Subject: Enclosed conveyors for our moulding cells

Hello,

We build injection moulding cells and need a low enclosed belt conveyor with a loading hood, about 100 a year. It takes light mouldings such as jar caps from the press to floor crates. Today they travel in the open and collect dust. Operators must still see them.

Parts are 3 to 100 mm high and up to 200 mm across. They leave the press slide 750 mm above the floor, on the conveyor's left, over a 550 mm width centred 500 mm from its rear end. None may jam or be left behind. The crates are 250 mm high and stand up to 100 mm under the discharge end.

The bay is 4,820 mm long and the conveyor must fill it to within 30 mm. Keep it under 650 mm wide, 1,050 mm high and 140 kg, our hoist's limit. Floors are up to 15 mm out of level.

The belt carries 20 kg, spread out or heaped on one spot, at 8 m/min or more, adjustable, and moves one step per shot. People lean on things: allow 150 N sideways at the trough's top edge and 100 N on the hood.

The hall is dry, 10 to 35 °C. Supply is 220 V single-phase, 200 W in running. The robot connects by an eight-pole A-coded M12 plug. It gives a voltage-free step contact and a stop contact, and wants a ready signal. Electrics follow IEC 60204-1, with an emergency stop at the loading point too. Fingers must not reach the belt's nips. A new belt must go on without taking the frame apart.

We can pay 4,500 euros each. You build frames and conveyors in small batches, so please stay within your 2 m press brake and 8,000 euros of one-off tooling.

Regards,
Cell engineering

## Design

Sizes are in mm. x runs across, y from the rear end to the discharge, z up from the floor.

**What the belt, frame and feet must bear**

1. **Belt pull.** The payload and the upper belt run weigh 22.6 kg. At a friction of 0.3 they need 22.6 × 9.81 × 0.3 = 67 N. I allow 90 N for rollers and belt bending, which is 4 N m at the pulley, and design for 8 N m.
2. **Other loads.** Belt tension puts 1,200 N on each pulley. The pieces add up to about 122 kg, so the feet carry (122 + 20) × 9.81 / 4 = 348 N each on average.

**Fitting between press slide and crate**

3. **The belt runs at 454.** The chute's outer edge is then at 674, below the 750 slide. A belt at 550 would put that edge at 770. The drive's lowest point is at 291; a belt 50 lower would put it at 241, into the 250 crate.
4. **The hood is offset to the left.** It is 435 wide and ends flush with the chute at x = -278. Centred, it would leave the outer 60 of the chute uncovered.
5. **The chute slopes at 27°.** tan 27° is 0.51, against about 0.3 for plastic on polished steel, so parts slide. It is 652 wide inside.
6. **The motor lies along the right beam.** With the chute on the left, the 650 width leaves 372 right of centre. The drive plate ends at 178, so 194 remains. An in-line gearmotor needs 195 for its motor alone. A worm reducer turns the motor parallel to the belt, and the drive ends at 308.

**A long frame under 140 kg**

7. **Two 30 × 130 beams in extruded 6063.** The pair weighs 29 kg; 3 mm steel boxes of that size would weigh 66 kg. The beams have a groove for the bed and T-slots for nearly everything else, so they need no drilling. Most of the tooling money goes here; the edge strips need a die too. Between stands 3,440 apart, 20 kg at mid-span bends them about 0.5.
8. **Eight cross members and two stands** are sawn from slotted profile and joined by bought corner brackets. The feet adjust 20 each way. A slotted bracket anchors each stand to the floor, because the weight alone would not withstand two pushes at once.

**Carrying parts without losing them**

9. **A slider bed, not rollers.** A 60 jar cap needs rollers about 20 apart, some 225 of them. A 3 mm anodised aluminium bed costs only the 67 N of friction. It comes in two halves with dipped noses, so the belt meets no edge.
10. **The belt is 250 wide, fabric-backed, and closed by a flush lace.** Pulling the lace's pin opens it, and the old belt draws in the new one. An endless belt would mean taking the frame apart.
11. **Sloping edges.** Polyethylene strips overlap the belt by 5 a side, and their fins slope at 50° so no part rests there. A back-stop does the same behind the loading point, and a bevelled run-off bar at the discharge.
12. **Walls of 1.5 mm stainless steel** leave 131 under the lids. Each side is three lengths of 1,600, because two of 2,400 exceed the press brake.
13. **Room for warmth.** From 20 to 35 °C a strip grows 1,600 × 15 × 0.00015 = 3.6, and the joints leave 4. Strips float round steel sleeves. The clear sheets have holes 1.5 oversize.

**Driving and tensioning**

14. **A 120 W motor with a 50:1 worm reducer.** It gives 0.67 × 50 × 0.6 = 20 N m against the 8 N m design load. A jammed belt should slip at about 13 N m (estimate, to be tested). A 60 W motor would give 10 N m, only a quarter above the design load. At 34 rpm the belt runs π × 0.092 × 34 = 9.8 m/min.
15. **Timed steps.** Parts only have to move on, so a timer and an inverter do. The price aim rules out a servo and encoder.
16. **The drive pulley is pressed, not welded.** Two aluminium discs are keyed on the shaft and pressed into the 90 drum. Welding would distort the turned seats. The shaft runs in two self-aligning flange units, bought because they need no bored housings.
17. **A forked torque arm** holds the reducer 100 below the shaft: 20 N m / 0.1 m = 200 N. The fork lets the reducer follow the shaft's run-out.
18. **The tail pulley** turns on two 6204 bearings on a standing axle. Two M8 jacks pull 600 N each and move it 30 either way. A new belt is tensioned at mid-travel, which leaves 30. Snap-in caps cover the key holes, through which the belt can be tracked while it runs.

**Power, stops and robot signals**

19. **One box on the right beam** holds isolator, 6 A breaker, contactor, inverter, 24 V supply, timer and the M12 socket. The box stop, the hood stop and the robot's stop contact are in series and drop the contactor. Reset does not start the belt. Two straps carry the box, so that its controls stand at 620; hung low on the beam's slots, they would be at 450, too low for IEC 60204-1.
20. **Cables** are clipped in the beam's outer slots: four cores to the motor, two to the hood stop. Box, lid, motor, both beams and all six walls have earth leads.

**How it is made, at 100 a year**

- Beams, cross members, stands, hood bars: sawn from anodised profile; drilled or tapped where needed.
- Edge strips: sawn from extruded HDPE, drilled.
- Foot plates, cover ledge, run-off bar: sawn from aluminium bar, drilled and tapped.
- Bed, walls, covers, guards, chute, floor brackets, control box: laser cut and folded, with no press tools. One thickness of inside radius at every bend.
- Head and drive plates, torque arm, roller brackets: laser cut flat.
- Drums, hubs, discs, shafts, rollers: turned. Seats that must run true to each other are cut in one chucking.
- End blocks, take-up plates and box straps: milled.
- Take-up caps: sintered PA12; 200 a year do not pay for a mould.
- Clear panels: routed polycarbonate.
- Bought: belt, gearmotor, bearings, feet, brackets, switchgear, fasteners.

**Order of assembly**

1. Load the slot nuts and join the beams with the cross members.
2. Slide in the bed halves, screw them down and hang the return rollers.
3. Fit the drive pulley with its plates and flange units; tighten the set screws last.
4. Fit the tail pulley, jacks, take-up plates and end blocks.
5. Thread the belt and pin its lace.
6. Bolt on the stands and their floor brackets.
7. Fit nip guard, run-off bar, roller guards, gearmotor, box straps and control box; wire them, then tension the belt.
8. Fit strips, walls with their earth leads, chute and end cover.
9. Build and glaze the hood; screw down the lids and the hood stop. Wire the stop, then track the belt.

**Check against the brief**

- Length: met, 4,804 over screw heads in 4,820.
- Width: met, 592 against 650.
- Height: met, 906, or 926 with the feet fully out, against 1,050.
- Mass: met on estimate. The pieces add up to about 122 kg against 140; to be weighed.
- Loading: met, edge at 674 (694 with the feet out) under 750, 652 wide for 550, centred at y = 500.
- Crate: met, 291 clear, or 271 with the feet fully in, over 250 crates.
- Part size: met for parts that lie flat, with 240 between the strips and 131 high; missed for wide parts on edge. A wide part that lands on edge could catch where the lids begin; to be tested. A 200 part on edge is 69 too tall, so a sloping deflector under the hood must first tip it flat; its slope needs trials. Two 100 parts on top of each other are as tall, so it must level heaps too.
- Nothing left behind: missed at the edge strips and the hood's sills. Gaps to the belt are 1, and about 1.4 at the crowned pulleys' edges, against 3 mm parts. The joints between edge strips are wider, 4 at 20 °C and more in the cold, and could catch a thin part. Beside the drive pulley, where the belt turns down, a small part could slip under a strip. To be tested with real parts. Thin covers, fixed upstream only, must bridge the joints, and the last strips need ends that follow the belt down. How the covers' own edges shed parts, and how those ends are shaped and held, has to be worked out. The hood's sills are flat ledges 20 wide inside the glazing and need sloping covers.
- Payload: drive met, 20 N m against 8. 20 kg on a 100 × 100 spot bends the bed an estimated 1.3; to be tested.
- Speed: met, 9.8 m/min against 8 at full speed, adjustable.
- One step per shot: met by time only. Nothing measures position, so steps vary a little.
- Leaning: met against tipping, with the stands anchored. The weight, taken as 104 kg to be safe, resists with 1,020 N × 0.137 m = 140 N m; the pushes give 88 N m at the trough and 90 N m at the hood. Both at once make 178 N m, or 183 with the feet fully out, so the floor brackets hold the missing 43 N m: 43 / 0.153 = 281 N between the two. An M8 floor anchor for each, not in the model yet, must come with the conveyor; the holes are marked through the brackets and drilled with the conveyor moved aside. How far the 1.5 walls bend under 150 N, or under the hood's 100 N, is to be tested.
- Uneven floor: met, 20 each way against 15.
- Dust: covered, not sealed. There are no gaskets on the trough, and the chute side and discharge are open. Whether that suffices has to be tried in the hall; if not, both need curtains.
- View of the parts: met by clear lids and hood.
- Temperature: met for the lids, which outgrow the walls by 1,646 × 15 × 0.00005 = 1.2 of the holes' 1.5. The box warms to an estimated 49 °C, to be checked against the inverter's rating. The strips' joints keep only 0.4 at 35 °C, and polyethylene's growth varies with its grade: at 0.0002 it is 4.8, so the strips must be cut shorter to suit the grade; to be tested.
- Supply: 220 V met. Belt work is 90 N × 0.164 m/s = 15 W; total input to be measured against 200 W.
- Robot signals: met, with stop on poles 1 and 2, step on 3 and 4, ready on 5.
- IEC 60204-1: met for the controls' height. The box's controls stand 620 to 652 above the floor, and with the feet fully in 620 - 20 = 600, the standard's least. The hood stop, beside the loading opening, reaches 639. A yellow ring must go under the box stop, which now sits on grey. Anodised joints are no sure earth path, so both beams and all six walls have leads; their resistance is to be measured.
- Fingers: met by guards at both pulleys and under the three return rollers, whose nips would otherwise be open from below. The roller guards' edges stop 5 under the belt and 31 from the roller, where ISO 13857 asks 10, and two screws free each guard for a belt change.
- Belt change: met by the lace.
- Tooling and price: not costed; both must be worked out against 8,000 and 4,500 euros before release. The timed drive, stock profiles, bought bearing units and folded sheet serve them.

**Parts on edge, strip joints, strip ends and sills**

The model that follows doesn't yet have the deflector, the joints' covers, the sills' covers or the strip ends that follow the belt. All of them hold up its release, and need trials with real parts first.

design.py (build123d, millimetres) builds the pieces and their assembly, and ends with product, the parts list, where each made piece names the folder of its shop programs. Its other words: bodies: what moves as one, the first standing still; joins: how the copies of a body hold; joints: a tree, each at 0 in the pose drawn; stops: copies that meet at the end of a range; couples: gears, screws, belts and cables; cables: drawn only; order: each copy with the way it comes from, and how far; show: about six seconds of the product at work; bends: pressed aside as the other moves; carries: the load of its use; yearly: how many are made in a year; spec: the ratings, loads, sizes and flows of such a product; drives: what moves each axis; tools: tool points with their payload; unit: two parts of one bought reducer or screw; tolerances: datums, sizes and fits that matter, by piece. Part 1 of 3:

FILE: design.py
"""Enclosed low belt conveyor with an offset hood. x across, y from the end cover to the drive end, z up."""
from collections import defaultdict
from math import cos, dist, pi, radians, sin, sqrt, tan

from build123d import *


# ---- Frame
LENGTH = 4800
SHEET, PANEL_T = 1.5, 3  # every bend has one thickness of inside radius
INNER = 138  # half the clear width between beams and walls
BEAM_W, BEAM_H, BEAM_LOW, BEAM_START = 30, 130, 325, 130
OUTER, BEAM_X = INNER + BEAM_W, INNER + BEAM_W / 2
BEAM_MID, BEAM_TOP = BEAM_LOW + BEAM_H / 2, BEAM_LOW + BEAM_H
BEAM_END, BEAM_L = LENGTH - BEAM_START, LENGTH - 2 * BEAM_START
SLOT_PITCH, TOP_SLOT = 40, 4
INNER_SLOTS = (-46, 44)  # from the beam's middle, for the roller brackets and the cross members
SLOT_8 = [(4.1, 0), (4.1, 2.2), (8.25, 2.2), (8.25, 5.25), (4.5, 9)]  # 30-series T-slot: half width, depth
SLOT_6 = [(3.1, 0), (3.1, 1.8), (5.5, 1.8), (5.5, 3.4), (2.8, 6.1)]  # 20-series T-slot
NUT_8 = [(3.9, 0.7), (3.9, 2.2), (7.8, 2.2), (7.8, 5.1), (5.0, 7.9)]
NUT_6 = [(2.9, 0.5), (2.9, 1.8), (5.1, 1.8), (5.1, 3.3), (3.4, 5.0)]
NUT_BALL, NUT_BALL_INSET = 3, 2.3  # a sprung ball keeps each nut where it is pushed, also in an upright slot
BAR, CORE_8, CORE_6 = 30, 6.8, 4.2
CLEAR = {4: 4.5, 5: 5.5, 6: 6.6, 8: 9, 10: 11}  # clearance holes
WASHER_T, LARGE_WASHER_T, SPRING_WASHER_T, WAVE_T, LUG_T, NUT_4_H, CLINCH_HOLE = 1.6, 2, 2, 0.5, 1, 3.2, 5.4
TOOTHED_T = {4: 0.5, 5: 0.6, 6: 0.7}  # DIN 6798 lock washers
SUNK_HEAD = {4: (8.96, 2.5), 8: (17.9, 5)}  # ISO 10642: diameter, key
CROSS_FIRST, CROSS_PITCH, ROLLER_PITCH = 30, 730, 1150  # four cross members under each half of the bed
CROSS_YS = sorted(LENGTH / 2 + s * (CROSS_FIRST + CROSS_PITCH * i) for s in (-1, 1) for i in range(4))
BRACKET, BRACKET_W, BRACKET_T, BRACKET_HOLE = 30, 28, 4.5, 19

# ---- Stands
STAND_INSET = 680
STAND_YS = (STAND_INSET, LENGTH - STAND_INSET)
FOOT_PLATE_Z, FOOT_PLATE_T, LEG_THREAD = 38, 12, 18
LEG_LOW = FOOT_PLATE_Z + FOOT_PLATE_T
LEG_L, TIE_Z = BEAM_LOW - LEG_LOW, LEG_LOW + BAR / 2
FOOT_D, FOOT_H, FOOT_STEM, FOOT_TRAVEL, FOOT_PITCH = 80, 11, 75, 20, 1.75
FLOOR_BRACKET_W, FLOOR_BRACKET_H, FLOOR_BRACKET_L, FLOOR_BRACKET_XS, ANCHOR_Y = 80, 100, 60, (-25, 25), 36  # its slots follow the feet's travel

# ---- Belt, bed and pulleys
BELT_W, BELT_T, BELT_TOP = 250, 2, 454
BELT_STRETCH = 0.003  # it is drawn tensioned, and bought so much shorter
BED_T, BED_W, BED_GROOVE = 3, 282, (3.5, 3.5)  # 20 kg on a palm's breadth bend it by 1.3, at 26 MPa
BED_SCREW_X, BED_HOLE, BED_SINK = 130, 5.2, 9.2  # the heads lie below the sliding face
NOSE_L, NOSE_SLOPE, NOSE_HALF = 15, 12, INNER - 1  # the bed's ends dip, so that the belt meets no edge
BED_Z, BED_L = BELT_TOP - BELT_T - BED_T, BEAM_L / 2 - NOSE_L
DRUM_D, DRUM_L, DRUM_BORE, DRUM_SEAT, CROWN, CROWN_LAND = 90, BELT_W + 20, 80, 82, 0.8, 100
AXIS_Z = BELT_TOP - BELT_T - DRUM_D / 2
TAIL_Y, HEAD_Y = 85, LENGTH - 60
TAIL_BEARING, ROLLER_BEARING = (20, 47, 14), (8, 19, 6)  # 6204 and 698: bore, outside, width
TAIL_SEAT, ROLLER_SEAT = ((outside - 0.01, width) for _, outside, width in (TAIL_BEARING, ROLLER_BEARING))  # M7 bores for the turning outer rings
TAIL_JOURNAL, ROLLER_JOURNAL = (bore - 0.01 for bore, _, _ in (TAIL_BEARING, ROLLER_BEARING))  # g6 seats, on which the standing inner rings slide
FLOAT = 0.5  # end play of a return roller, and each way of the left tail bearing
HUB_END, HUB_W, HUB_PRESS, HUB_BORE = 128, 18, 0.06, 41
DISC_T, DISC_BORE, DISC_PRESS, DISC_PLAY, DISC_KEY_L = 20, 22, 0.05, 0.2, 16  # the discs stop on the shaft's shoulders, clear of the drum's
RIM_PRESS = 0.08  # the discs' rims drive the drum by their grip
DISC_FROM, DISC_KEY_X = HUB_END - DISC_T, HUB_END - DISC_T / 2
HUB_SEAT, DISC_SEAT = DRUM_L / 2 - HUB_END + HUB_W, DRUM_L / 2 - DISC_FROM + DISC_PLAY
SHAFT_D, JOURNAL, REDUCER_SEAT, SEAT_PLAY = 25, 20, 18, 0.01  # 20 h7 for UCFL204, 18 h6 for the reducer
DRUM_H7, HUB_R6, RIM_S6 = (0, 0.035), (0.051, 0.073), (0.071, 0.093)  # ISO 286 limits of the drums' seats and what is pressed into them
TAIL_M7, ROLLER_M7, REDUCER_H6 = (-0.025, 0), (-0.021, 0), (-0.012, 0)  # limits of the bearing bores, and of the reducer's seat as a lathe holds it
AXLE_HALF, AXLE_FLATS, AXLE_FLAT_FROM, FLAT_RUN_OUT = 157.5, 17, 136, 12
AXLE_SEATS = {s: (HUB_END - TAIL_BEARING[2] - play, HUB_END + play) for s, play in ((-1, FLOAT), (1, 0))}  # shoulder and circlip groove, by side
CLIP_GROOVE, CLIP_GROOVE_W, CLIP_T = 19, 1.3, 1.2  # DIN 471 for a shaft of 20
LEAD_IN = 0.5
ROLLER_D, ROLLER_L, ROLLER_BORE, ROLLER_AXLE_D, ROLLER_AXLE_HALF = 25, 264, 17, 10, INNER - 0.5
ROLLER_YS = [ROLLER_PITCH * i for i in (1, 2, 3)]
ROLLER_Z = AXIS_Z - DRUM_D / 2 - BELT_T - ROLLER_D / 2
HANGER_L, HANGER_H, HANGER_PITCH, HANGER_SLOT, PLATE_T = 64, 28, 40, 8.3, 4
HANGER_Z = BEAM_MID + INNER_SLOTS[0]
ROLLER_GUARD_L, ROLLER_GUARD_EAR = 90, 40

# ---- End blocks and take-up
BLOCK_T, TONGUE_T, TONGUE_FROM, BLOCK_L, TONGUE_SCREW_Y, BLOCK_SCREW_Y = 32, 8, 110, 166, 147, 78
SLIDE_T, SLIDE_H, SLIDE_PLAY = 20, 112, 0.2
CAP_T, CAP_PLAY, JACK_HOLE, PEG_BARB, PEG_W, PEG_SLIT = 3, 0.3, 8, 0.5, 4, 3.6  # the pale cap snaps into the hole for the jack's key
# A new belt comes taut 16 from the take-up's inner stop and is tensioned 14 further on; 30 are left for its tolerance, run-in and tracking
TAKE_UP, JACK_X, JACK_L, JACK_PITCH, WINDOW_R = 30, INNER + SLIDE_T / 2, 100, 1.25, 3.5
HEAD_WINDOW, NUT_WINDOW, JACK_WAY = (11, 25, 24), (31, 42, 24), (16, 60, CLEAR[8])  # from y, to y, height
AXLE_WINDOW = (TAIL_Y - TAKE_UP - sqrt(TAIL_JOURNAL**2 - CLEAR[8] ** 2) / 2, TAIL_Y + TAKE_UP + TAIL_JOURNAL / 2, AXLE_FLATS + SLIDE_PLAY)

# ---- Drive end
HEAD_T, HEAD_FROM, HEAD_SCREW_YS, SHAFT_HOLE = 10, BEAM_END - 90, (BEAM_END - 70, BEAM_END - 20), 24
FLANGE_PITCH, FLANGE_T, FLANGE_H, FLANGE_REACH, SET_SCREW_AT = 90, 11, 25.5, 33.3, 29.3  # UCFL204
FLANGE_TILT = 35  # keeps the housings inside the guard
FLANGE_BOLTS = [(s * FLANGE_PITCH / 2 * cos(radians(FLANGE_TILT)), s * FLANGE_PITCH / 2 * sin(radians(FLANGE_TILT))) for s in (-1, 1)]
SHAFT_PLAY = 1.7  # between each shoulder and its flange unit, which finds its own place on the journal
SHAFT_SHOULDER, SHAFT_LEFT = OUTER - FLANGE_REACH - SHAFT_PLAY, 2 - OUTER
GEAR_X, GEAR_HUB, GEAR_W, GEAR_CENTRES, GEAR_INPUT, GEAR_FLANGE_T, RATIO = 248, 78, 73, 40, 70, 6, 50  # size 40 worm reducer
BOLT_CIRCLE, SPIGOT = 75, 60  # reducer side flange and IEC 63 B14 motor flange
GEAR_THREAD = 8  # depth of the M6 holes in an NMRV040's side flanges
BOLT_SQUARE = [(a * BOLT_CIRCLE / sqrt(8), b * BOLT_CIRCLE / sqrt(8)) for a in (-1, 1) for b in (-1, 1)]
SEAT_FROM, SHAFT_RIGHT, SHAFT_THREAD = GEAR_X - GEAR_HUB / 2, GEAR_X + GEAR_HUB / 2 - 1, 16
KEY_W, KEY_L, KEY_DEPTH, HUB_KEY_DEPTH = 6, 50, 3.5, 2.8  # DIN 6885 A
ARM_L, ARM_R, SPACER_D, SPACER_L = 100, 48, 20, 38
FORK_HALF, FORK_REACH, FORK_PLAY = 20, 12, 0.4  # the arm's fork rides on the spacer, so the reducer follows the shaft's run-out
ARM_X = GEAR_X - GEAR_W / 2 - PLATE_T
SHAFT_COVER_T = 3
MOTOR_D, MOTOR_L, MOTOR_RPM, MOTOR_WATTS = 120, 195, 1700, 120
MOTOR_Y, MOTOR_Z = HEAD_Y - GEAR_INPUT, AXIS_Z - GEAR_CENTRES
MOTOR_ENTRY, MOTOR_STUD_AT, MOTOR_STUDS = 76, 36, (-18, -6, 6, 18)  # in the terminal box
SHED_SLOPE, BELT_GAP = 50, 1  # of the faces that shed parts on to the belt and off it, and their gap to the belt
SHED_RISE = tan(radians(SHED_SLOPE))
RUN_OFF_Y, RUN_OFF_T, RUN_OFF_H, RUN_OFF_LAND = HEAD_Y + DRUM_D / 2 + BELT_T + BELT_GAP, 10, 40, 0.4  # its edge is level with the pulley's axis
RUN_OFF_ENDS, RUN_OFF_THREAD, RUN_OFF_SCREWS = (-16, -33), 12, [(x, -25) for x in (-110, 0, 110)]  # below that edge
GUARD_FROM, GUARD_TO, GUARD_END, GUARD_EAR, GUARD_GAP = BEAM_END + 2, RUN_OFF_Y + RUN_OFF_T + SHEET, 68, BEAM_H - 0.5, 5
GUARD_SIDE = AXIS_Z - DRUM_D / 2 - BELT_T - GUARD_GAP - BEAM_LOW
GUARD_SCREWS = [(y, BEAM_LOW + 17) for y in (GUARD_FROM + 18, GUARD_TO - 18)]

# ---- Walls, end cover, chute and lids
STRIP_T, STRIP_FIN, STRIP_FROM, STRIP_GAP, STRIP_HOLE = 3, 2, 120, 2, 16  # each length expands freely round steel sleeves
SLEEVE_D, SLEEVE_HOLE, SLEEVE_SHANK = 11, 8.7, 8.75  # the sleeves are clinched into the walls' feet
WALL_LOW, WALL_TOP, WALL_FOOT, WALL_LIP = BEAM_TOP + STRIP_T, 585, 170, 153
WALL_SEAMS = (LENGTH / 3, 2 * LENGTH / 3)  # each wall is folded in three butted lengths
WALL_SCREW_X, LID_SCREW_X = BEAM_X + TOP_SLOT, 147
WALL_SCREW_YS = (140, 890, WALL_SEAMS[0] - 20, WALL_SEAMS[0] + 20, 2380, 3100, WALL_SEAMS[1] + 20, 3780, 4520, BEAM_END - 20)
COVER_FLANGE, COVER_FLANGE_LOW, COVER_RELIEF, COVER_PLAY, COVER_SCREW_Y, COVER_SCREW_ZS = 25, 462, 2, 0.5, 15, (482, 513)
FLOOR_L, FLOOR_EAR, FLOOR_EAR_FROM, FLOOR_SCREW_Y, FLOOR_HOLE = 250, OUTER - 3, BEAM_START + 10, 190, 7  # the cover folds under the tail pulley as its guard
LEDGE, LEDGE_L, LEDGE_SCREW_XS = 12, 266, (-125, 0, 125)
BACK_STOP_Y, BACK_STOP_FLANGE, BACK_STOP_HALF = 130, 16, 134  # its lip lies beyond the tail pulley's crest at any take-up
HOOD_W, HOOD_H, HOOD_L, HOOD_Y, HOOD_BAR = 435, 315, 700, 150, 20
HOOD_RIGHT = LID_SCREW_X + HOOD_BAR / 2
HOOD_X, HOOD_MID, HOOD_Z = HOOD_RIGHT - HOOD_W / 2, HOOD_Y + HOOD_L / 2, WALL_TOP + HOOD_H / 2
HALF_W, HALF_L, HALF_H = ((size - HOOD_BAR) / 2 for size in (HOOD_W, HOOD_L, HOOD_H))  # to the bars' centre lines
CROSS_RAIL_L, LONG_RAIL_L, RAIL_THREAD, KEY_HOLE = HOOD_W - 2 * HOOD_BAR, HOOD_L - 2 * HOOD_BAR, 14, 4.5
ALONG_W, ALONG_L, ALONG_H = (-190, 0, 190), (-315, -105, 105, 315), (-135, 0, 135)  # panel screws from each bar's middle
SILL_HOLES = (-240, 0, 240)
PANEL_HOLE, LID_HOLE = 6.5, 5.5  # 1.5 oversize, for expansion
CHUTE_W, CHUTE_SLOPE, CHUTE_Z, CHUTE_L, CHEEK_TIP, CHEEK_R = 140, 27, 601, LONG_RAIL_L - 4, 6, 6
CHUTE_T, CHUTE_LIP, CHUTE_SCREW_Z, CHUTE_SCREWS = 2, 66, 547, (-180, -60, 60, 180)
CHUTE_RUN = CHUTE_W / cos(radians(CHUTE_SLOPE))
LID_SEAM, LID_GAP, LID_EDGE = 1420, 1, 22
LONG_LID = (LENGTH - LID_SEAM) / 2
LIDS = [("Top plate", 0, HOOD_Y - PANEL_T, 2), ("Short lid", HOOD_Y + HOOD_L + PANEL_T, LID_SEAM, 2),
        ("Long lid", LID_SEAM, LID_SEAM + LONG_LID, 4), ("Long lid", LID_SEAM + LONG_LID, LENGTH, 4)]  # from, to, screws a side
HOOD_STOP_W, HOOD_STOP_L, HOOD_STOP_H, HOOD_STOP_PITCH, HOOD_STOP_SEAT = 40, 84, 30, 65, 19  # emergency stop beside the loading opening
HOOD_STOP_Y = LIDS[1][1] + LID_EDGE + HOOD_STOP_PITCH / 2  # it shares the short lid's first screw
HOOD_STOP_SCREWS, HOOD_STOP_EXIT = [HOOD_STOP_Y + s * HOOD_STOP_PITCH / 2 for s in (-1, 1)], (-36, 6)  # its cable's y and z

# ---- Control box; its own axes are u along y, v up and w outward
BOX_L, BOX_H, BOX_D, BOX_T, BOX_Y, BOX_Z = 360, 250, 130, 2, 3880, 495  # its controls stay 600 up with the feet fully in
STRAP_W, STRAP_T, STRAP_STEP, STRAP_SCREW_Z, STRAP_END = 20, 10, 3, 560, 10  # the step clears the wall's foot
BOX_LID_RIM, BOX_LID_PLAY, BOX_LIP, CORNER_GAP = 20, 0.6, 22, 0.5
GASKET_T, GASKET_GAP, STANDOFF_D = 3, 2, 7.1  # the lid seats on standoffs and squeezes the foam by a third
BOX_SCREWS = [(u, v) for u in (-160, 0, 160) for v in (-112, 112)]
STRAP_US, BOX_MOUNT_VS = (-150, 150), (BEAM_MID + SLOT_PITCH - BOX_Z, STRAP_SCREW_Z - BOX_Z)  # at the beam's upper slot and the strap's thread
BOX_MOUNTS = [(u, v) for u in STRAP_US for v in BOX_MOUNT_VS]
RAIL_L, RAIL_V, RAIL_H, RAIL_SCREWS = 290, -20, 7.5, (-135, 135)  # EN 60715 top-hat rail 35 x 7.5
BUTTON_W, BUTTON_HOLE, BUTTON_BLOCK = 67, 22.5, 42  # IEC 60947 22 mm operators
BUTTONS = {"Index potentiometer": (-135, "Dial", "1 2"), "Speed potentiometer": (-95, "Dial", "1 2 3"), "Mode switch": (-55, "Mode knob", "AUTO HAND COM"),
           "Start contact": (-15, "Start button", "14 13"), "Reset contact": (25, "Reset button", "14 13"),
           "Isolator": (75, "Isolator handle", "2 4 1 3"), "Stop contact": (135, "Stop button", "11 12")}  # u, operator, terminals
MODULES = {"Timer": (-131, 22.5, 86, 65, ("A1 B1 A2", "15 18", "Z1 Z2"), ()), "Run relay": (-103, 22.5, 86, 65, ("", "A2 A1", "11 14"), ()),
           "Power supply": (-76, 18, 86, 55, ("", "- +"), ("", "", "N L")), "Earth terminals": (-45, 32, 58, 45, (), ("1 2 3 4",)),
           "Breaker": (-6, 36, 82, 68, ("1 3",), ("2 4",)), "Contactor": (40, 45, 58, 57, ("4 2", "", "A2 A1 14 13"), ("3 1",)),
           "Inverter": (108, 68, 128, 110, ("L N", "", "", "10V AI 0V", "COM RUN", "", "RA RC"), ("PE U V W E",))}  # u, width, height, depth, upper and lower tiers of terminals
TIER, TERMINAL_DEPTH, BLOCK_W = 12, 3, 36
MAINS_ENTRY, SOCKET_AT, EARTH_AT, BOND_AT = (40, 95), (-140, 100), (-90, BOX_T + RAIL_H + TIER), (-150, 25)  # u, w in the floor
SOCKET_PINS = [(2.75 * cos(2 * pi * i / 7), 2.75 * sin(2 * pi * i / 7)) for i in range(7)] + [(0, 0)]  # IEC 61076-2-101, eight poles
BOX_BOND_Y, CROSS_BOND_Y, BOND_Y, BOND_Z = 3670, 3600, 4110, 520  # earth points on the beams and walls
WALL_EARTH_YS = [seam + side * 30 for seam in WALL_SEAMS for side in (-1, 1)] + [BOND_Y]
END_GLAND, LID_EARTH = (-105, 33), (-10, -70)  # v, w in the far end wall, which is turned round for the near end; u, v in the lid
CLIP_YS, STOP_CLIP_YS, CLIP_REACH, CABLE_D = (4230, 4380), range(950, 3500, 420), 9, 8
PLUG_Y, PLUG_D = 4250, 36
WORK_AT, WORK_D, WORK_H = (20, 185), 60, 30  # the moulding that it carries

X, Y, Z = Vector(1, 0, 0), Vector(0, 1, 0), Vector(0, 0, 1)
SIDES = (-1, 1)
ON = (Align.CENTER, Align.CENTER, Align.MIN)
UNDER = (Align.CENTER, Align.CENTER, Align.MAX)


# ---- Sketches and features that several pieces share
def frame(at, z_dir=Z, x_dir=None):
    return Plane(origin=at, z_dir=z_dir, x_dir=x_dir or (Y if abs(Vector(z_dir).X) > 0.5 else X)).location


def outline(points):
    """A polygon; a third number rounds that corner."""
    with BuildSketch() as sketch:
        Polygon(*[p[:2] for p in points], align=None)
        for radius in sorted({p[2] for p in points if len(p) > 2}):
            corners = [p[:2] for p in points if p[2:] == (radius,)]
            fillet([v for v in sketch.vertices() if any(dist((v.X, v.Y), c) < 1e-5 for c in corners)], radius)
    return sketch.sketch


def oblong(x0, x1, y0, y1, *radius):
    return [(x0, y0, *radius), (x1, y0, *radius), (x1, y1, *radius), (x0, y1, *radius)]


def both_sides(half):
    """An outline's right half, and its mirror image."""
    return half + [(-x, *rest) for x, *rest in half[::-1]]


def folded(points, t):
    """The section of a folded sheet: the points run along one face, with the metal on their left."""
    ways = [(Vector(b) - Vector(a)).normalized() for a, b in zip(points, points[1:])]
    near, far = [], []
    for point, a, b in zip(points, ways[:1] + ways, ways + ways[-1:]):
        across = Vector(point) + Z.cross(a + b) * (t / (1 + a.dot(b)))
        turn = a.cross(b).Z
        radii = ((), ()) if abs(turn) < 1e-6 else ((2 * t,), (t,)) if turn > 0 else ((t,), (2 * t,))
        near.append((*point, *radii[0]))
        far.append((across.X, across.Y, *radii[1]))
    return outline(near + far[::-1])


def tee(half):
    """A T-slot or its nut, under a face along x."""
    return outline([(u, -d) for u, d in half] + [(-u, -d) for u, d in half[::-1]])


def turned(points, mode=Mode.ADD):
    """Revolves (diameter, z) points about Z."""
    revolve(Plane.XZ * outline([(d / 2, *rest) for d, *rest in points]), Axis.Z, mode=mode)


def holes(points, into, d, depth):
    with Locations(*[frame(p, into) for p in points]):
        Cylinder(d / 2, depth, align=ON, mode=Mode.SUBTRACT)


def block(x0, x1, y0, y1, z0, z1, *radius, mode=Mode.ADD):
    extrude(Plane.XY.offset(z0) * outline(oblong(x0, x1, y0, y1, *radius)), z1 - z0, dir=Z, mode=mode)


def flange(out, reach, height, t, start, end):
    """Folds a flange up from a sheet on z = 0; its outside lies at reach along out."""
    plane = Plane(origin=(0, 0, 0), x_dir=out, z_dir=out.cross(Z))
    extrude(plane.offset(start) * folded([(reach - 3 * t, 0), (reach, 0), (reach, height)], t), end - start, dir=plane.z_dir)


def tray(length, width, depth, t):
    """Wings on its four flanges close the corners."""
    a, b, wing = length / 2 - 2 * t, width / 2 - 2 * t, width / 2 - t - CORNER_GAP
    block(-a, a, -b, b, 0, t)
    for s in SIDES:
        flange(X * s, length / 2, depth, t, -b, b)
        flange(Y * s, width / 2, depth, t, -a, a)
        block(*(s * (a + t), s * length / 2)[::s], -wing, wing, 3 * t, depth)
        block(-length / 2, length / 2, *(s * (b + t), s * width / 2)[::s], 3 * t, depth)


def spread(count, span):
    return [span * (i / (count - 1) - 0.5) for i in range(count)]


# ---- Extruded sections
def beam_section():
    w, h = BEAM_W / 2, BEAM_H / 2
    skin = w - 2.2
    middle = [(-skin, 19, 1.5), (skin, 19, 1.5), (skin, 10.3), (9, 10.3), (4, 5.3)]  # three chambers
    low, high = ([(-skin, 21, 1.5), (skin, 21, 1.5), (skin, 29.7), (9, 29.7), (4, 34.7), (4, 45.3), (9, 50.3), (skin, 50.3),
                  (skin, 54), (-4, 54, 1.5), (-4, abs(v) - 5.3), (-9, abs(v) - 10.3), (-skin, abs(v) - 10.3)] for v in INNER_SLOTS)
    flipped = lambda points: [(u, -v, *r) for u, v, *r in points[::-1]]
    slot = tee(SLOT_8)
    with BuildSketch() as section:
        RectangleRounded(BEAM_W, BEAM_H, 1)
        with Locations(*[Location((w, i * SLOT_PITCH), -90) for i in (-1, 0, 1)], *[Location((-w, v), 90) for v in INNER_SLOTS],
                       Location((TOP_SLOT, h)), Location((0, -h), 180)):
            add(slot, mode=Mode.SUBTRACT)
        for chamber in (middle + flipped(middle), high, flipped(low)):
            add(outline(chamber), mode=Mode.SUBTRACT)
        with Locations((-w, BED_Z - BEAM_MID)):  # groove for the bed's edge
            Rectangle(*BED_GROOVE, align=Align.MIN, mode=Mode.SUBTRACT)
    return section.sketch


def square_section(size, half_slot, core):
    slot = tee(half_slot)
    with BuildSketch() as section:
        RectangleRounded(size, size, 1.5)
        with PolarLocations(size / 2, 4):
            add(slot, rotation=-90, mode=Mode.SUBTRACT)
        Circle(core / 2, mode=Mode.SUBTRACT)
    return section.sketch


def hood_section():
    return square_section(HOOD_BAR, SLOT_6, CORE_6)


def cross_section():
    return square_section(BAR, SLOT_8, CORE_8)


def stand_section():
    """30 x 60, with a middle chamber that clears the foot's stem."""
    slot, h = tee(SLOT_8), BAR / 2
    quarter = [(12.8, 4.7), (9, 4.7), (4.2, 9.5)]
    half = quarter + [(-u, v) for u, v in quarter[::-1]]
    with BuildSketch() as section:
        RectangleRounded(BAR, 2 * BAR, 1.5)
        with Locations(*[Location((s * h, v), -90 * s) for s in SIDES for v in (-h, h)], Location((0, BAR)), Location((0, -BAR), 180)):
            add(slot, mode=Mode.SUBTRACT)
        with Locations((0, -h), (0, h)):
            Circle(CORE_8 / 2, mode=Mode.SUBTRACT)
        add(outline(half + [(-u, -v) for u, v in half]), mode=Mode.SUBTRACT)
    return section.sketch


# ---- Frame and stands
def make_side_beam():
    with BuildPart() as beam:
        extrude(beam_section(), BEAM_L)
    return beam.part


def make_cross_member():
    with BuildPart() as member:
        extrude(cross_section(), 2 * INNER)
    return member.part


def make_leg():
    with BuildPart() as leg:
        extrude(stand_section(), LEG_L)
        holes([(0, s * BAR / 2, 0) for s in SIDES], Z, 8, LEG_THREAD)  # cores tapped M8
    return leg.part


def make_leg_tie():
    with BuildPart() as tie:
        extrude(stand_section(), 2 * INNER)
    return tie.part


FOOT_PLATE_HOLES = [(0, s * BAR / 2, 0) for s in SIDES]


def make_foot_plate():
    with BuildPart() as plate:
        Box(BAR, 2 * BAR, FOOT_PLATE_T, align=UNDER)
        Hole(6)
        with Locations(*FOOT_PLATE_HOLES):
            CounterSinkHole(CLEAR[8] / 2, SUNK_HEAD[8][0] / 2, counter_sink_angle=90)
    return plate.part


def make_floor_bracket():
    """Its upright stands against the leg tie, its foot on the floor."""
    with BuildPart() as bracket:
        extrude(Plane.YZ * folded([(0, FLOOR_BRACKET_H), (0, 0), (FLOOR_BRACKET_L, 0)], PLATE_T), FLOOR_BRACKET_W / 2, both=True)
        with BuildSketch(Plane.XZ):
            with Locations(*[(x, TIE_Z) for x in FLOOR_BRACKET_XS]):
                SlotOverall(CLEAR[6] + 2 * FOOT_TRAVEL, CLEAR[6], rotation=90)
        extrude(amount=PLATE_T, both=True, mode=Mode.SUBTRACT)
        holes([(0, ANCHOR_Y)], Z, CLEAR[8], PLATE_T)
    return bracket.part


BED_HOLES = [(s * BED_SCREW_X, y - LENGTH / 2, BED_T) for y in CROSS_YS if y > LENGTH / 2 for s in SIDES]
BED_FLAT, NOSE_RUN = BED_L - NOSE_L - 2 * BED_T, NOSE_L / cos(radians(NOSE_SLOPE))
BED_OUTLINE = [(-BED_W / 2, 0), (BED_W / 2, 0), (BED_W / 2, BED_FLAT, 2), (-BED_W / 2, BED_FLAT, 2)]


def make_slider_bed():
    with BuildPart() as bed:
        extrude(outline(BED_OUTLINE), BED_T)
        extrude(Plane.YZ * folded([(BED_FLAT, 0), (BED_L - NOSE_L, 0), (BED_L, -NOSE_L * tan(radians(NOSE_SLOPE)))], BED_T), NOSE_HALF, both=True)
        with Locations(*BED_HOLES):
            CounterSinkHole(BED_HOLE / 2, BED_SINK / 2, counter_sink_angle=90)
    return bed.part


# ---- Tail end
def make_end_block():
    """x along the beam, z outward from the beam's inner face."""
    h, top = BEAM_H / 2, BEAM_W + TONGUE_T
    with BuildPart() as end_block:
        block(0, BEAM_START, -h, h, 0, BLOCK_T)
        block(TONGUE_FROM, BLOCK_L, -h, h, BEAM_W, top)
        block(0, BEAM_START, -(SLIDE_H + SLIDE_PLAY) / 2, (SLIDE_H + SLIDE_PLAY) / 2, 0, SLIDE_T, mode=Mode.SUBTRACT)
        holes([(TONGUE_SCREW_Y, i * SLOT_PITCH) for i in (-1, 0, 1)], Z, CLEAR[6], top)
        holes([(BLOCK_SCREW_Y, 0)], Z, CLEAR[8], top)
    return end_block.part


JACK_V = AXIS_Z - BEAM_MID
TAKE_UP_WINDOWS = [(y0, y1, JACK_V - h / 2, JACK_V + h / 2) for y0, y1, h in (HEAD_WINDOW, NUT_WINDOW, AXLE_WINDOW, JACK_WAY)]


def make_take_up_plate():
    with BuildPart() as plate:
        block(CAP_T, BEAM_START, -SLIDE_H / 2, SLIDE_H / 2, 0, SLIDE_T)
        for window in TAKE_UP_WINDOWS:
            block(*window, 0, SLIDE_T, WINDOW_R, mode=Mode.SUBTRACT)
        holes([(BLOCK_SCREW_Y, 0)], Z, 8, SLIDE_T)
        holes([(CAP_T, JACK_V, SLIDE_T / 2)], X, JACK_HOLE, HEAD_WINDOW[0])
    return plate.part


def make_take_up_cap():
    """z from its face into the block, along the split peg."""
    a, b, peg, wall = SLIDE_T / 2 - CAP_PLAY, SLIDE_H / 2 - CAP_PLAY, JACK_HOLE - CAP_PLAY, HEAD_WINDOW[0]
    tip = wall + 4
    with BuildPart() as cap:
        turned([(0, CAP_T), (peg, CAP_T), (peg, wall), (JACK_HOLE + 2 * PEG_BARB, wall + 0.6), (JACK_HOLE + 2 * PEG_BARB, wall + 1.2), (peg - 1, tip), (0, tip)])
        block(-PEG_W / 2, PEG_W / 2, -JACK_HOLE, JACK_HOLE, CAP_T, tip, mode=Mode.INTERSECT)
        block(-PEG_W, PEG_W, -PEG_SLIT / 2, PEG_SLIT / 2, CAP_T, tip, mode=Mode.SUBTRACT)
        block(-a, a, -b - JACK_V, b - JACK_V, 0, CAP_T)
        block(-2, 2, -b - JACK_V, 0.6 - b - JACK_V, 0, CAP_T, mode=Mode.SUBTRACT)  # for a blade to prise it out
    return cap.part


def both_ends(half):
    return half + [(d, -z) for d, z in half[::-1]]


def drum(seat_depth):
    end = DRUM_L / 2
    with BuildPart() as tube:
        turned(both_ends([(DRUM_D, CROWN_LAND / 2), (DRUM_D - CROWN, end - LEAD_IN), (DRUM_D - CROWN - 2 * LEAD_IN, end), (DRUM_SEAT + 2 * LEAD_IN, end),
                          (DRUM_SEAT, end - LEAD_IN), (DRUM_SEAT, end - seat_depth), (DRUM_BORE, end - seat_depth)]))
    return tube.part


def make_tail_drum():
    return drum(HUB_SEAT)


def make_drive_drum():
    return drum(DISC_SEAT)


def chamfered(d, z0, z1, way=1):
    """An outside (or, with way -1, inside) diameter with a lead-in at each end."""
    return [(d - 2 * way * LEAD_IN, z0), (d, z0 + LEAD_IN), (d, z1 - LEAD_IN), (d - 2 * way * LEAD_IN, z1)]


def make_tail_hub():
    seat, width = TAIL_SEAT
    with BuildPart() as hub:
        turned([*chamfered(DRUM_SEAT + HUB_PRESS, 0, HUB_W), (seat + 2 * LEAD_IN, HUB_W), (seat, HUB_W - LEAD_IN), (seat, HUB_W - width),
                (HUB_BORE, HUB_W - width), (HUB_BORE, 0)])
    return hub.part


def make_tail_axle():
    seat = TAIL_JOURNAL
    left, right = ([(SHAFT_D, shoulder), (seat, shoulder), (seat, groove), (CLIP_GROOVE, groove), (CLIP_GROOVE, groove + CLIP_GROOVE_W),
                    (seat, groove + CLIP_GROOVE_W), *chamfered(seat, 0, AXLE_HALF)[2:], (0, AXLE_HALF)] for shoulder, groove in AXLE_SEATS.values())
    with BuildPart() as axle:
        turned(right + [(d, -z) for d, z in left[::-1]])
        for s in SIDES:
            for v in SIDES:
                with BuildSketch(Plane.YZ):
                    SlotCenterPoint((v * (AXLE_FLATS + FLAT_RUN_OUT) / 2, s * AXLE_HALF), (v * (AXLE_FLATS + FLAT_RUN_OUT) / 2, s * AXLE_FLAT_FROM), FLAT_RUN_OUT)
                extrude(amount=JOURNAL, both=True, mode=Mode.SUBTRACT)
        holes([(-JOURNAL, 0, s * JACK_X) for s in SIDES], X, 8, 2 * JOURNAL)  # tapped for the jack screws
    return axle.part


# ---- Drive end
def make_drive_disc():
    with BuildPart() as disc:
        turned(chamfered(DRUM_SEAT + RIM_PRESS, 0, DISC_T) + chamfered(DISC_BORE, 0, DISC_T, -1)[::-1])
        block(0, DISC_BORE / 2 + HUB_KEY_DEPTH, -KEY_W / 2, KEY_W / 2, 0, DISC_T, mode=Mode.SUBTRACT)
    return disc.part


KEYWAYS = [(-DISC_KEY_X, DISC_BORE, DISC_KEY_L), (DISC_KEY_X, DISC_BORE, DISC_KEY_L), (GEAR_X, REDUCER_SEAT, KEY_L)]  # place, seat, length


def make_drive_shaft():
    journal, seat = JOURNAL - SEAT_PLAY, REDUCER_SEAT - SEAT_PLAY
    middle = [(SHAFT_D, DISC_FROM), (DISC_BORE + DISC_PRESS, DISC_FROM), *chamfered(DISC_BORE + DISC_PRESS, 0, SHAFT_SHOULDER)[2:], (journal, SHAFT_SHOULDER)]
    with BuildPart() as shaft:
        turned([(0, SHAFT_LEFT), *chamfered(journal, SHAFT_LEFT, 0)[:2], *[(d, -z) for d, z in middle[::-1]], *middle,
                (journal, SEAT_FROM), (seat, SEAT_FROM), *chamfered(seat, 0, SHAFT_RIGHT)[2:], (0, SHAFT_RIGHT)])
        for z, d, length in KEYWAYS:
            with BuildSketch(Plane.YZ.offset(d / 2 - KEY_DEPTH)):
                with Locations((0, z)):
                    SlotOverall(length, KEY_W, rotation=90)
            extrude(amount=KEY_W, mode=Mode.SUBTRACT)
        holes([(0, 0, SHAFT_RIGHT)], -Z, 6, SHAFT_THREAD)
        holes([(0, 0, SHAFT_RIGHT)], -Z, 5, SHAFT_THREAD + 3)
    return shaft.part


# Head plates: x along the beam from the pulley's axis, y up from it
HEAD_SCREWS = [(y, BEAM_MID + s * SLOT_PITCH) for y in HEAD_SCREW_YS for s in SIDES]
HEAD_HOLES = ([(y - HEAD_Y, z - AXIS_Z, CLEAR[8]) for y, z in HEAD_SCREWS] + [(u, v, CLEAR[10]) for u, v in FLANGE_BOLTS]
              + [(y - HEAD_Y, z - AXIS_Z, CLEAR[4]) for y, z in GUARD_SCREWS] + [(RUN_OFF_Y + RUN_OFF_T / 2 - HEAD_Y, z, CLEAR[4]) for z in RUN_OFF_ENDS])
HEAD_OUTLINE = oblong(HEAD_FROM - HEAD_Y, LENGTH - HEAD_Y, BEAM_LOW - AXIS_Z, BEAM_TOP - AXIS_Z, 3)
DRIVE_HOLES = HEAD_HOLES + [(0, 0, SHAFT_HOLE), (0, -ARM_L, CLEAR[8])]
DRIVE_OUTLINE = [HEAD_OUTLINE[0], (-35, BEAM_LOW - AXIS_Z, 6), (-15, -ARM_L - 16, 10), (15, -ARM_L - 16, 10), (35, BEAM_LOW - AXIS_Z, 6), *HEAD_OUTLINE[1:]]
ARM_EDGE = [((SPACER_D + FORK_PLAY) / 2, FORK_REACH - ARM_L, SPACER_D / 2), ((SPACER_D + FORK_PLAY) / 2, -ARM_L - FORK_REACH, 2), (FORK_HALF, -ARM_L - FORK_REACH, 4),
            (ARM_R, -20, 40), (ARM_R, ARM_R, 40)]
ARM_OUTLINE = both_sides(ARM_EDGE)
ARM_HOLES = [(0, 0, SPIGOT + 0.5)] + [(u, v, CLEAR[6]) for u, v in BOLT_SQUARE]
HANGER_SEAT = ROLLER_Z - HANGER_Z - ROLLER_BEARING[0] / 2
HANGER_OUTLINE = [*oblong(-HANGER_L / 2, HANGER_L / 2, -HANGER_H / 2, HANGER_H / 2, 3)[:3], (HANGER_SLOT / 2, HANGER_H / 2, 1), (HANGER_SLOT / 2, HANGER_SEAT, 4),
                  (-HANGER_SLOT / 2, HANGER_SEAT, 4), (-HANGER_SLOT / 2, HANGER_H / 2, 1), (-HANGER_L / 2, HANGER_H / 2, 3)]
HANGER_HOLES = [(s * HANGER_PITCH / 2, 0, CLEAR[6]) for s in SIDES]


def flat_plate(corners, drilled, t):
    with BuildPart() as plate:
        extrude(outline(corners), t)
        for x, y, d in drilled:
            holes([(x, y)], Z, d, t)
    return plate.part


def make_head_plate():
    return flat_plate(HEAD_OUTLINE, HEAD_HOLES, HEAD_T)


def make_drive_plate():
    return flat_plate(DRIVE_OUTLINE, DRIVE_HOLES, HEAD_T)


def make_torque_arm():
    return flat_plate(ARM_OUTLINE, ARM_HOLES, PLATE_T)


def make_arm_spacer():
    with BuildPart() as spacer:
        turned([*chamfered(SPACER_D, 0, SPACER_L), (CLEAR[8], SPACER_L), (CLEAR[8], 0)])
    return spacer.part


GUARD_L, GUARD_X = GUARD_TO - GUARD_FROM, OUTER - TOOTHED_T[4]  # washers shim it between the head plates
GUARD_HALF = GUARD_X - 2 * SHEET
GUARD_EDGE = [(GUARD_HALF, GUARD_EAR, 3), (DRUM_L / 2, GUARD_EAR, 3), (DRUM_L / 2, GUARD_END, 3)]  # ears close the gaps beside the drum


def make_nip_guard():
    k, edge = 2 * SHEET, [(GUARD_HALF, GUARD_SIDE), *GUARD_EDGE]
    with BuildPart() as guard:
        block(-GUARD_HALF, GUARD_HALF, k, GUARD_L - k, 0, SHEET)
        flange(X, GUARD_X, GUARD_SIDE, SHEET, k - GUARD_L, -k)
        flange(-X, GUARD_X, GUARD_SIDE, SHEET, k, GUARD_L - k)
        flange(-Y, 0, GUARD_SIDE, SHEET, -GUARD_HALF, GUARD_HALF)
        flange(Y, GUARD_L, GUARD_SIDE, SHEET, -GUARD_HALF, GUARD_HALF)
        extrude(Plane.XZ.offset(-GUARD_L) * outline(both_sides(edge)), SHEET, dir=-Y)
        holes([(-OUTER, y - GUARD_FROM, z - BEAM_LOW) for y, z in GUARD_SCREWS], X, CLINCH_HOLE, 2 * OUTER)
        holes([(x, GUARD_L, AXIS_Z + z - BEAM_LOW) for x, z in RUN_OFF_SCREWS], -Y, CLEAR[4], SHEET)
    return guard.part


RUN_OFF_SECTION = [(0, 0), (0, -RUN_OFF_H), (RUN_OFF_T, -RUN_OFF_H), (RUN_OFF_T, (RUN_OFF_LAND - RUN_OFF_T) * SHED_RISE), (RUN_OFF_LAND, 0)]


def make_run_off_bar():
    """It closes the nip at the belt's nose, sheds the parts outward and holds the guard's end wall."""
    with BuildPart() as bar:
        extrude(Plane.YZ * outline(RUN_OFF_SECTION), GUARD_X, both=True)
        for s in SIDES:
            ends = [(s * GUARD_X, RUN_OFF_T / 2, z) for z in RUN_OFF_ENDS]
            holes(ends, X * -s, 4, RUN_OFF_THREAD)
            holes(ends, X * -s, 3.3, RUN_OFF_THREAD + 2)
        holes([(x, 0, z) for x, z in RUN_OFF_SCREWS], Y, 4, RUN_OFF_T)
    return bar.part


# ---- Return rollers
def make_return_roller():
    seat, width = ROLLER_SEAT
    end = ROLLER_L / 2
    with BuildPart() as roller:
        turned(both_ends([*chamfered(ROLLER_D, 0, end)[2:], *chamfered(seat, 0, end, -1)[:1:-1], (seat, end - width), (ROLLER_BORE, end - width)]))
    return roller.part


ROLLER_BEARING_X = ROLLER_L / 2 - ROLLER_BEARING[2]
ROLLER_SHOULDER = ROLLER_BEARING_X - FLOAT / 2


def make_roller_axle():
    seat = ROLLER_JOURNAL
    with BuildPart() as axle:
        turned(both_ends([(ROLLER_AXLE_D, ROLLER_SHOULDER), (seat, ROLLER_SHOULDER), *chamfered(seat, 0, ROLLER_AXLE_HALF)[2:], (0, ROLLER_AXLE_HALF)]))
    return axle.part


def make_roller_bracket():
    return flat_plate(HANGER_OUTLINE, HANGER_HOLES, PLATE_T)


def make_roller_guard():
    """A trough whose edges stop just under the belt, with an ear under each beam."""
    with BuildPart() as guard:
        extrude(Plane.YZ * folded(both_sides([(-ROLLER_GUARD_L / 2, FLOOR_LIP), (-ROLLER_GUARD_L / 2, 0)]), SHEET), COVER_HALF, both=True)
        block(-FLOOR_EAR, FLOOR_EAR, -ROLLER_GUARD_EAR / 2, ROLLER_GUARD_EAR / 2, 0, SHEET)
        holes([(s * BEAM_X, 0) for s in SIDES], Z, FLOOR_HOLE, SHEET)
    return guard.part


# ---- Trough
def lid_screws(start, end, count):
    return spread(count, end - start - 2 * LID_EDGE)


LID_SCREW_YS = [(start + end) / 2 + y for _, start, end, count in LIDS for y in lid_screws(start, end, count)]
HOOD_BOLTS = [(-LID_SCREW_X, HOOD_MID + s * HALF_L) for s in SIDES] + [(LID_SCREW_X, HOOD_MID + y) for y in SILL_HOLES]


def wall_holes(side, start, end):
    """Holes of one length of wall: y in the foot, (y, z) in the web, y in the lip."""
    web = [(COVER_SCREW_Y, z) for z in COVER_SCREW_ZS] + [(y, BOND_Z) for y in WALL_EARTH_YS] + [(HOOD_MID + y, CHUTE_SCREW_Z) for y in CHUTE_SCREWS if side < 0]
    lip = sorted(LID_SCREW_YS + [y for x, y in [*HOOD_BOLTS, (-LID_SCREW_X, HOOD_STOP_SCREWS[1])] if x * side > 0])
    return [y for y in WALL_SCREW_YS if start < y < end], [p for p in web if start < p[0] < end], [y for y in lip if start < y < end]


def wall(side, start, end):
    foot, web, lip = wall_holes(side, start, end)
    with BuildPart() as sheet:
        extrude(Plane.XZ.offset(-start) * folded([(WALL_LIP, WALL_TOP), (INNER, WALL_TOP), (INNER, WALL_LOW), (WALL_FOOT, WALL_LOW)], SHEET), end - start, dir=Y)
        holes([(WALL_SCREW_X, y, WALL_LOW) for y in foot], Z, SLEEVE_HOLE, SHEET)
        holes([(LID_SCREW_X, y, WALL_TOP) for y in lip], -Z, CLEAR[4], SHEET)
        if web:
            holes([(INNER, y, z) for y, z in web], X, CLEAR[4], SHEET)
        if side < 0:
            mirror(about=Plane.YZ, mode=Mode.REPLACE)
    return sheet.part


def make_near_left_wall():
    return wall(-1, 0, WALL_SEAMS[0])


def make_near_right_wall():
    return wall(1, 0, WALL_SEAMS[0])


def make_middle_left_wall():
    return wall(-1, *WALL_SEAMS)


def make_middle_right_wall():
    return wall(1, *WALL_SEAMS)


def make_far_left_wall():
    return wall(-1, WALL_SEAMS[1], LENGTH)


def make_far_right_wall():
    return wall(1, WALL_SEAMS[1], LENGTH)


STRIPS = {"Near edge strip": (COVER_FLANGE, WALL_SEAMS[0]), "Middle edge strip": WALL_SEAMS, "Far edge strip": (WALL_SEAMS[1], LENGTH)}


def strip_section():
    """A foot under the wall, and a fin that slopes from the wall down to the belt, so that no part can lie on it."""
    nose, fall = 1, STRIP_FIN / cos(radians(SHED_SLOPE))
    top = nose + (INNER - STRIP_FROM) * SHED_RISE
    root = INNER - (top - fall - STRIP_T) / SHED_RISE
    return outline([(STRIP_FROM, 0), (OUTER, 0), (OUTER, STRIP_T), (root, STRIP_T, 1), (INNER, top - fall), (INNER, top), (STRIP_FROM, nose)])


def strip_holes(start, end):
    """From the middle; they are alike at both ends, so that one strip serves on either side."""
    return sorted(s * (y - (start + end) / 2) for y in WALL_SCREW_YS if start < y < end for s in SIDES)


def edge_strip(start, end):
    with BuildPart() as strip:
        extrude(strip_section(), (end - start) / 2 - STRIP_GAP, both=True)
        holes([(WALL_SCREW_X, 0, z) for z in strip_holes(start, end)], Y, STRIP_HOLE, STRIP_T)
    return strip.part


def make_near_edge_strip():
    return edge_strip(*STRIPS["Near edge strip"])


def make_middle_edge_strip():
    return edge_strip(*STRIPS["Middle edge strip"])


def make_far_edge_strip():
    return edge_strip(*STRIPS["Far edge strip"])


# The end cover's face: x across, y down from the walls' top, z into the trough
COVER_H, COVER_HALF, COVER_FOLD, FLOOR_LIP = WALL_TOP - BEAM_LOW + SHEET, INNER - COVER_PLAY, WALL_TOP - COVER_FLANGE_LOW, GUARD_SIDE + SHEET
COVER_EDGE = [(INNER - 3 * SHEET, COVER_FOLD, 0.9), (INNER - 3 * SHEET, COVER_FOLD + COVER_RELIEF, 0.9), (COVER_HALF, COVER_FOLD + COVER_RELIEF)]
FLOOR_EDGE = [(COVER_HALF, FLOOR_EAR_FROM), (FLOOR_EAR, FLOOR_EAR_FROM, 5), (FLOOR_EAR, FLOOR_L - 10, 5), (COVER_HALF, FLOOR_L - 10)]  # an ear under each beam


def make_end_cover():
    edge = [(INNER - 2 * SHEET, 0), (INNER - 2 * SHEET, COVER_FOLD), *COVER_EDGE, (COVER_HALF, COVER_H - 3 * SHEET)]
    with BuildPart() as cover:
        extrude(outline(both_sides(edge)), SHEET)
        flange(X, INNER, COVER_FLANGE, SHEET, -COVER_FOLD, 0)
        flange(-X, INNER, COVER_FLANGE, SHEET, 0, COVER_FOLD)
        extrude(Plane.YZ * folded([(COVER_H - 3 * SHEET, 0), (COVER_H, 0), (COVER_H, FLOOR_L), (COVER_H - FLOOR_LIP, FLOOR_L)], SHEET), COVER_HALF, both=True)
        extrude(Plane.XZ.offset(-COVER_H) * outline(both_sides(FLOOR_EDGE)), SHEET, dir=-Y)
        holes([(s * BEAM_X, COVER_H, FLOOR_SCREW_Y) for s in SIDES], -Y, FLOOR_HOLE, SHEET)
        holes([(x, LEDGE / 2) for x in LEDGE_SCREW_XS], Z, CLEAR[4], SHEET)
        holes([(-INNER, WALL_TOP - z, COVER_SCREW_Y) for z in COVER_SCREW_ZS], X, CLINCH_HOLE, 2 * INNER)
    return cover.part


def make_cover_ledge():
    with BuildPart() as ledge:
        Box(LEDGE_L, LEDGE, LEDGE)
        with Locations(*[(x, 0) for x in LEDGE_SCREW_XS]):
            Hole(2)
    return ledge.part


# The back-stop's slope lies on z = 0 and runs down to its lip at y = 0; a shelf and a flange lead up behind the cover's ledge
BACK_UP = Vector(0, -sin(radians(SHED_SLOPE)), cos(radians(SHED_SLOPE)))
BACK_RISE = WALL_TOP - BACK_STOP_FLANGE - BELT_TOP - BELT_GAP
BACK_RUN, BACK_SHELF = BACK_RISE / -BACK_UP.Y, BACK_STOP_Y - BACK_RISE / SHED_RISE - SHEET
BACK_LIP, BACK_FLAT = STRIP_FROM - 1.5, 3 * SHEET - BACK_RUN
BACK_EDGE = [(BACK_STOP_HALF, BACK_FLAT), (COVER_HALF, BACK_FLAT), (COVER_HALF, (BACK_LIP - COVER_HALF) / BACK_UP.Z), (BACK_LIP, 0)]  # its corners follow the strips' fins


def make_back_stop():
    knee = Y * -BACK_RUN
    corner = knee + X.cross(BACK_UP) * BACK_SHELF
    top = corner + BACK_UP * BACK_STOP_FLANGE
    with BuildPart() as stop:
        extrude(outline(both_sides(BACK_EDGE[1:])), SHEET, dir=Z)
        extrude(Plane.YZ * folded([(p.Y, p.Z) for p in (top, corner, knee, Y * BACK_FLAT)], SHEET), BACK_STOP_HALF, both=True)
        holes([top - BACK_UP * (LEDGE / 2) + X * x for x in LEDGE_SCREW_XS], BACK_UP.cross(X), CLEAR[4], SHEET)
    return stop.part


# The chute's floor lies on z = 0 and runs down to its lip at x = 0
CHUTE_DOWN = Vector(sin(radians(CHUTE_SLOPE)), 0, -cos(radians(CHUTE_SLOPE)))
CHEEK_FROM = -3
CHEEK_RISE = (CHUTE_RUN + CHEEK_FROM) * CHUTE_DOWN.X
CHEEK = [(CHEEK_FROM, CHEEK_TIP), (CHEEK_FROM - CHEEK_RISE * CHUTE_DOWN.X, CHEEK_TIP - CHEEK_RISE * CHUTE_DOWN.Z, CHEEK_R), (-CHUTE_RUN, CHEEK_TIP)]


def make_chute():
    half, tip = CHUTE_L / 2, CHUTE_DOWN * CHUTE_LIP
    with BuildPart() as chute:
        extrude(Plane.XZ * folded([(-CHUTE_RUN, 0), (0, 0), (tip.X, tip.Z)], CHUTE_T), half - 2 * CHUTE_T, both=True)
        flange(Y, half, CHEEK_TIP, CHUTE_T, -CHUTE_RUN, CHEEK_FROM)
        flange(-Y, half, CHEEK_TIP, CHUTE_T, -CHEEK_FROM, CHUTE_RUN)
        for s in SIDES:
            extrude(Plane.XZ.offset(s * half) * outline(CHEEK), CHUTE_T, dir=Y * s)
        holes([CHUTE_DOWN * (CHUTE_Z - CHUTE_SCREW_Z) + Y * y for y in CHUTE_SCREWS], CHUTE_DOWN.cross(Y), CLEAR[4], 2 * CHUTE_T)
    return chute.part


# Clear sheets: length, width, holes
def lid_sheet(_, start, end, count):
    for_stop = [(y - (start + end) / 2, LID_SCREW_X, LID_HOLE) for y in HOOD_STOP_SCREWS[1:] if start < y < end]
    return end - start - 2 * LID_GAP, 2 * WALL_LIP, [(y, s * LID_SCREW_X, LID_HOLE) for s in SIDES for y in lid_screws(start, end, count)[::s]] + for_stop


def hood_sheet(length, width, along, across):
    a, b = (length - HOOD_BAR) / 2, (width - HOOD_BAR) / 2
    return length, width, [(u, s * b, PANEL_HOLE) for s in SIDES for u in along] + [(s * a, v, PANEL_HOLE) for s in SIDES for v in across]


PANELS = {**{lid[0]: lid_sheet(*lid) for lid in LIDS}, "Hood end panel": hood_sheet(HOOD_W, HOOD_H, ALONG_W, ALONG_H),
          "Hood top panel": hood_sheet(HOOD_L, HOOD_W, ALONG_L, ALONG_W), "Hood side panel": hood_sheet(HOOD_L, HOOD_H, ALONG_L, ALONG_H)}
PANEL_R = 2


def panel(name):
    length, width, drilled = PANELS[name]
    return flat_plate(oblong(-length / 2, length / 2, -width / 2, width / 2, PANEL_R), drilled, PANEL_T)


def make_top_plate():
    return panel("Top plate")


def make_short_lid():
    return panel("Short lid")


def make_long_lid():
    return panel("Long lid")


def make_hood_end_panel():
    return panel("Hood end panel")


def make_hood_top_panel():
    return panel("Hood top panel")


def make_hood_side_panel():
    return panel("Hood side panel")


# ---- Hood frame: each rail's screws sit in the posts' slots and are tightened through a key hole
def make_hood_post():
    with BuildPart() as post:
        extrude(hood_section(), HOOD_H / 2, both=True)
        for way in (X, Y):
            holes([way * -HOOD_BAR + Z * s * HALF_H for s in SIDES], way, KEY_HOLE, 2 * HOOD_BAR)
    return post.part


def hood_rail(length, bolts=()):
    with BuildPart() as rail:
        extrude(hood_section(), length / 2, both=True)
        for s in SIDES:
            holes([(0, 0, s * length / 2)], Z * -s, 5, RAIL_THREAD)  # core tapped M5
        if bolts:
            holes([(HOOD_BAR, 0, z) for z in bolts], -X, CLEAR[4], 2 * HOOD_BAR)
    return rail.part


CROSS_SILL_HOLES = (-LID_SCREW_X - HOOD_X,)


def make_hood_cross_rail():
    return hood_rail(CROSS_RAIL_L)


def make_hood_cross_sill():
    return hood_rail(CROSS_RAIL_L, CROSS_SILL_HOLES)


def make_hood_long_rail():
    return hood_rail(LONG_RAIL_L)


def make_hood_long_sill():
    return hood_rail(LONG_RAIL_L, SILL_HOLES)


# ---- Control box
GLAND_HOLE, SOCKET_HOLE = 16.5, 12.5

BOX_BACK_HOLES = [(u, v, CLEAR[6]) for u, v in BOX_MOUNTS] + [(u, RAIL_V, CLEAR[4]) for u in RAIL_SCREWS]
BOX_ROOF_HOLES = [(u, BUTTON_W, BUTTON_HOLE) for u, *_ in BUTTONS.values()]
BOX_FLOOR_HOLES = [(*MAINS_ENTRY, GLAND_HOLE), (*SOCKET_AT, SOCKET_HOLE), (*EARTH_AT, CLEAR[4]), (*BOND_AT, CLEAR[4])]
BOX_LID_L, BOX_LID_H = (size + 2 * (BOX_T + BOX_LID_PLAY) for size in (BOX_L, BOX_H))
BOX_LID_W, BOX_HALF = BOX_D + GASKET_GAP + BOX_T, BOX_L / 2 - BOX_T
BOX_LID_HOLES = [(u, v, CLEAR[4]) for u, v in BOX_SCREWS] + [(LID_EARTH[0], -LID_EARTH[1], CLEAR[4])]
END_LIP, END_RELIEF = BOX_H / 2 - BOX_LIP - CORNER_GAP, BOX_D - 2.5 * BOX_T
END_EDGE = [(BOX_H / 2, 0, 2 * BOX_T), (BOX_H / 2, BOX_D, 2 * BOX_T), (END_LIP + CORNER_GAP, BOX_D), (END_LIP + CORNER_GAP, END_RELIEF), (END_LIP, END_RELIEF)]
GASKET_OUTLINE, GASKET_WINDOW = (oblong(inset - BOX_L / 2, BOX_L / 2 - inset, inset - BOX_H / 2, BOX_H / 2 - inset, 2) for inset in (BOX_T, BOX_LIP))
GASKET_HOLES = [(u, v, STANDOFF_D) for u, v in BOX_SCREWS]


def make_control_box():
    """Back, roof and floor, with a lip on each for the gasket."""
    with BuildPart() as box:
        extrude(Plane.YZ * folded(both_sides([(BOX_LIP - BOX_H / 2, BOX_D), (-BOX_H / 2, BOX_D), (-BOX_H / 2, 0)]), BOX_T), BOX_HALF, both=True)
        holes([(u, v, BOX_D) for u, v in BOX_SCREWS], -Z, STANDOFF_D, BOX_T)
        for u, v, d in BOX_BACK_HOLES:
            holes([(u, v)], Z, d, BOX_T)
        for s, drilled in ((1, BOX_ROOF_HOLES), (-1, BOX_FLOOR_HOLES)):
            for u, w, d in drilled:
                holes([(u, s * BOX_H / 2, w)], Y * -s, d, BOX_T)
    return box.part


def make_box_strap():
    """y up from the beam's middle, z outward from its face."""
    low, top = -SLOT_PITCH - STRAP_END, STRAP_SCREW_Z - BEAM_MID + STRAP_END
    with BuildPart() as strap:
        block(-STRAP_W / 2, STRAP_W / 2, low, top, 0, STRAP_T)
        block(-STRAP_W / 2, STRAP_W / 2, BEAM_H / 2 - 1, top, 0, STRAP_STEP, mode=Mode.SUBTRACT)
        holes([(0, s * SLOT_PITCH) for s in SIDES], Z, CLEAR[6], STRAP_T)
        holes([(0, STRAP_SCREW_Z - BEAM_MID)], Z, 6, STRAP_T)  # tapped M6
    return strap.part


def make_box_end():
    """y along w, z into the box."""
    with BuildPart() as end:
        extrude(outline(both_sides(END_EDGE)), BOX_T, dir=Z)
        flange(Y, BOX_D, BOX_LIP, BOX_T, -END_LIP, END_LIP)
        holes([(-END_GLAND[0], END_GLAND[1])], Z, GLAND_HOLE, BOX_T)
    return end.part
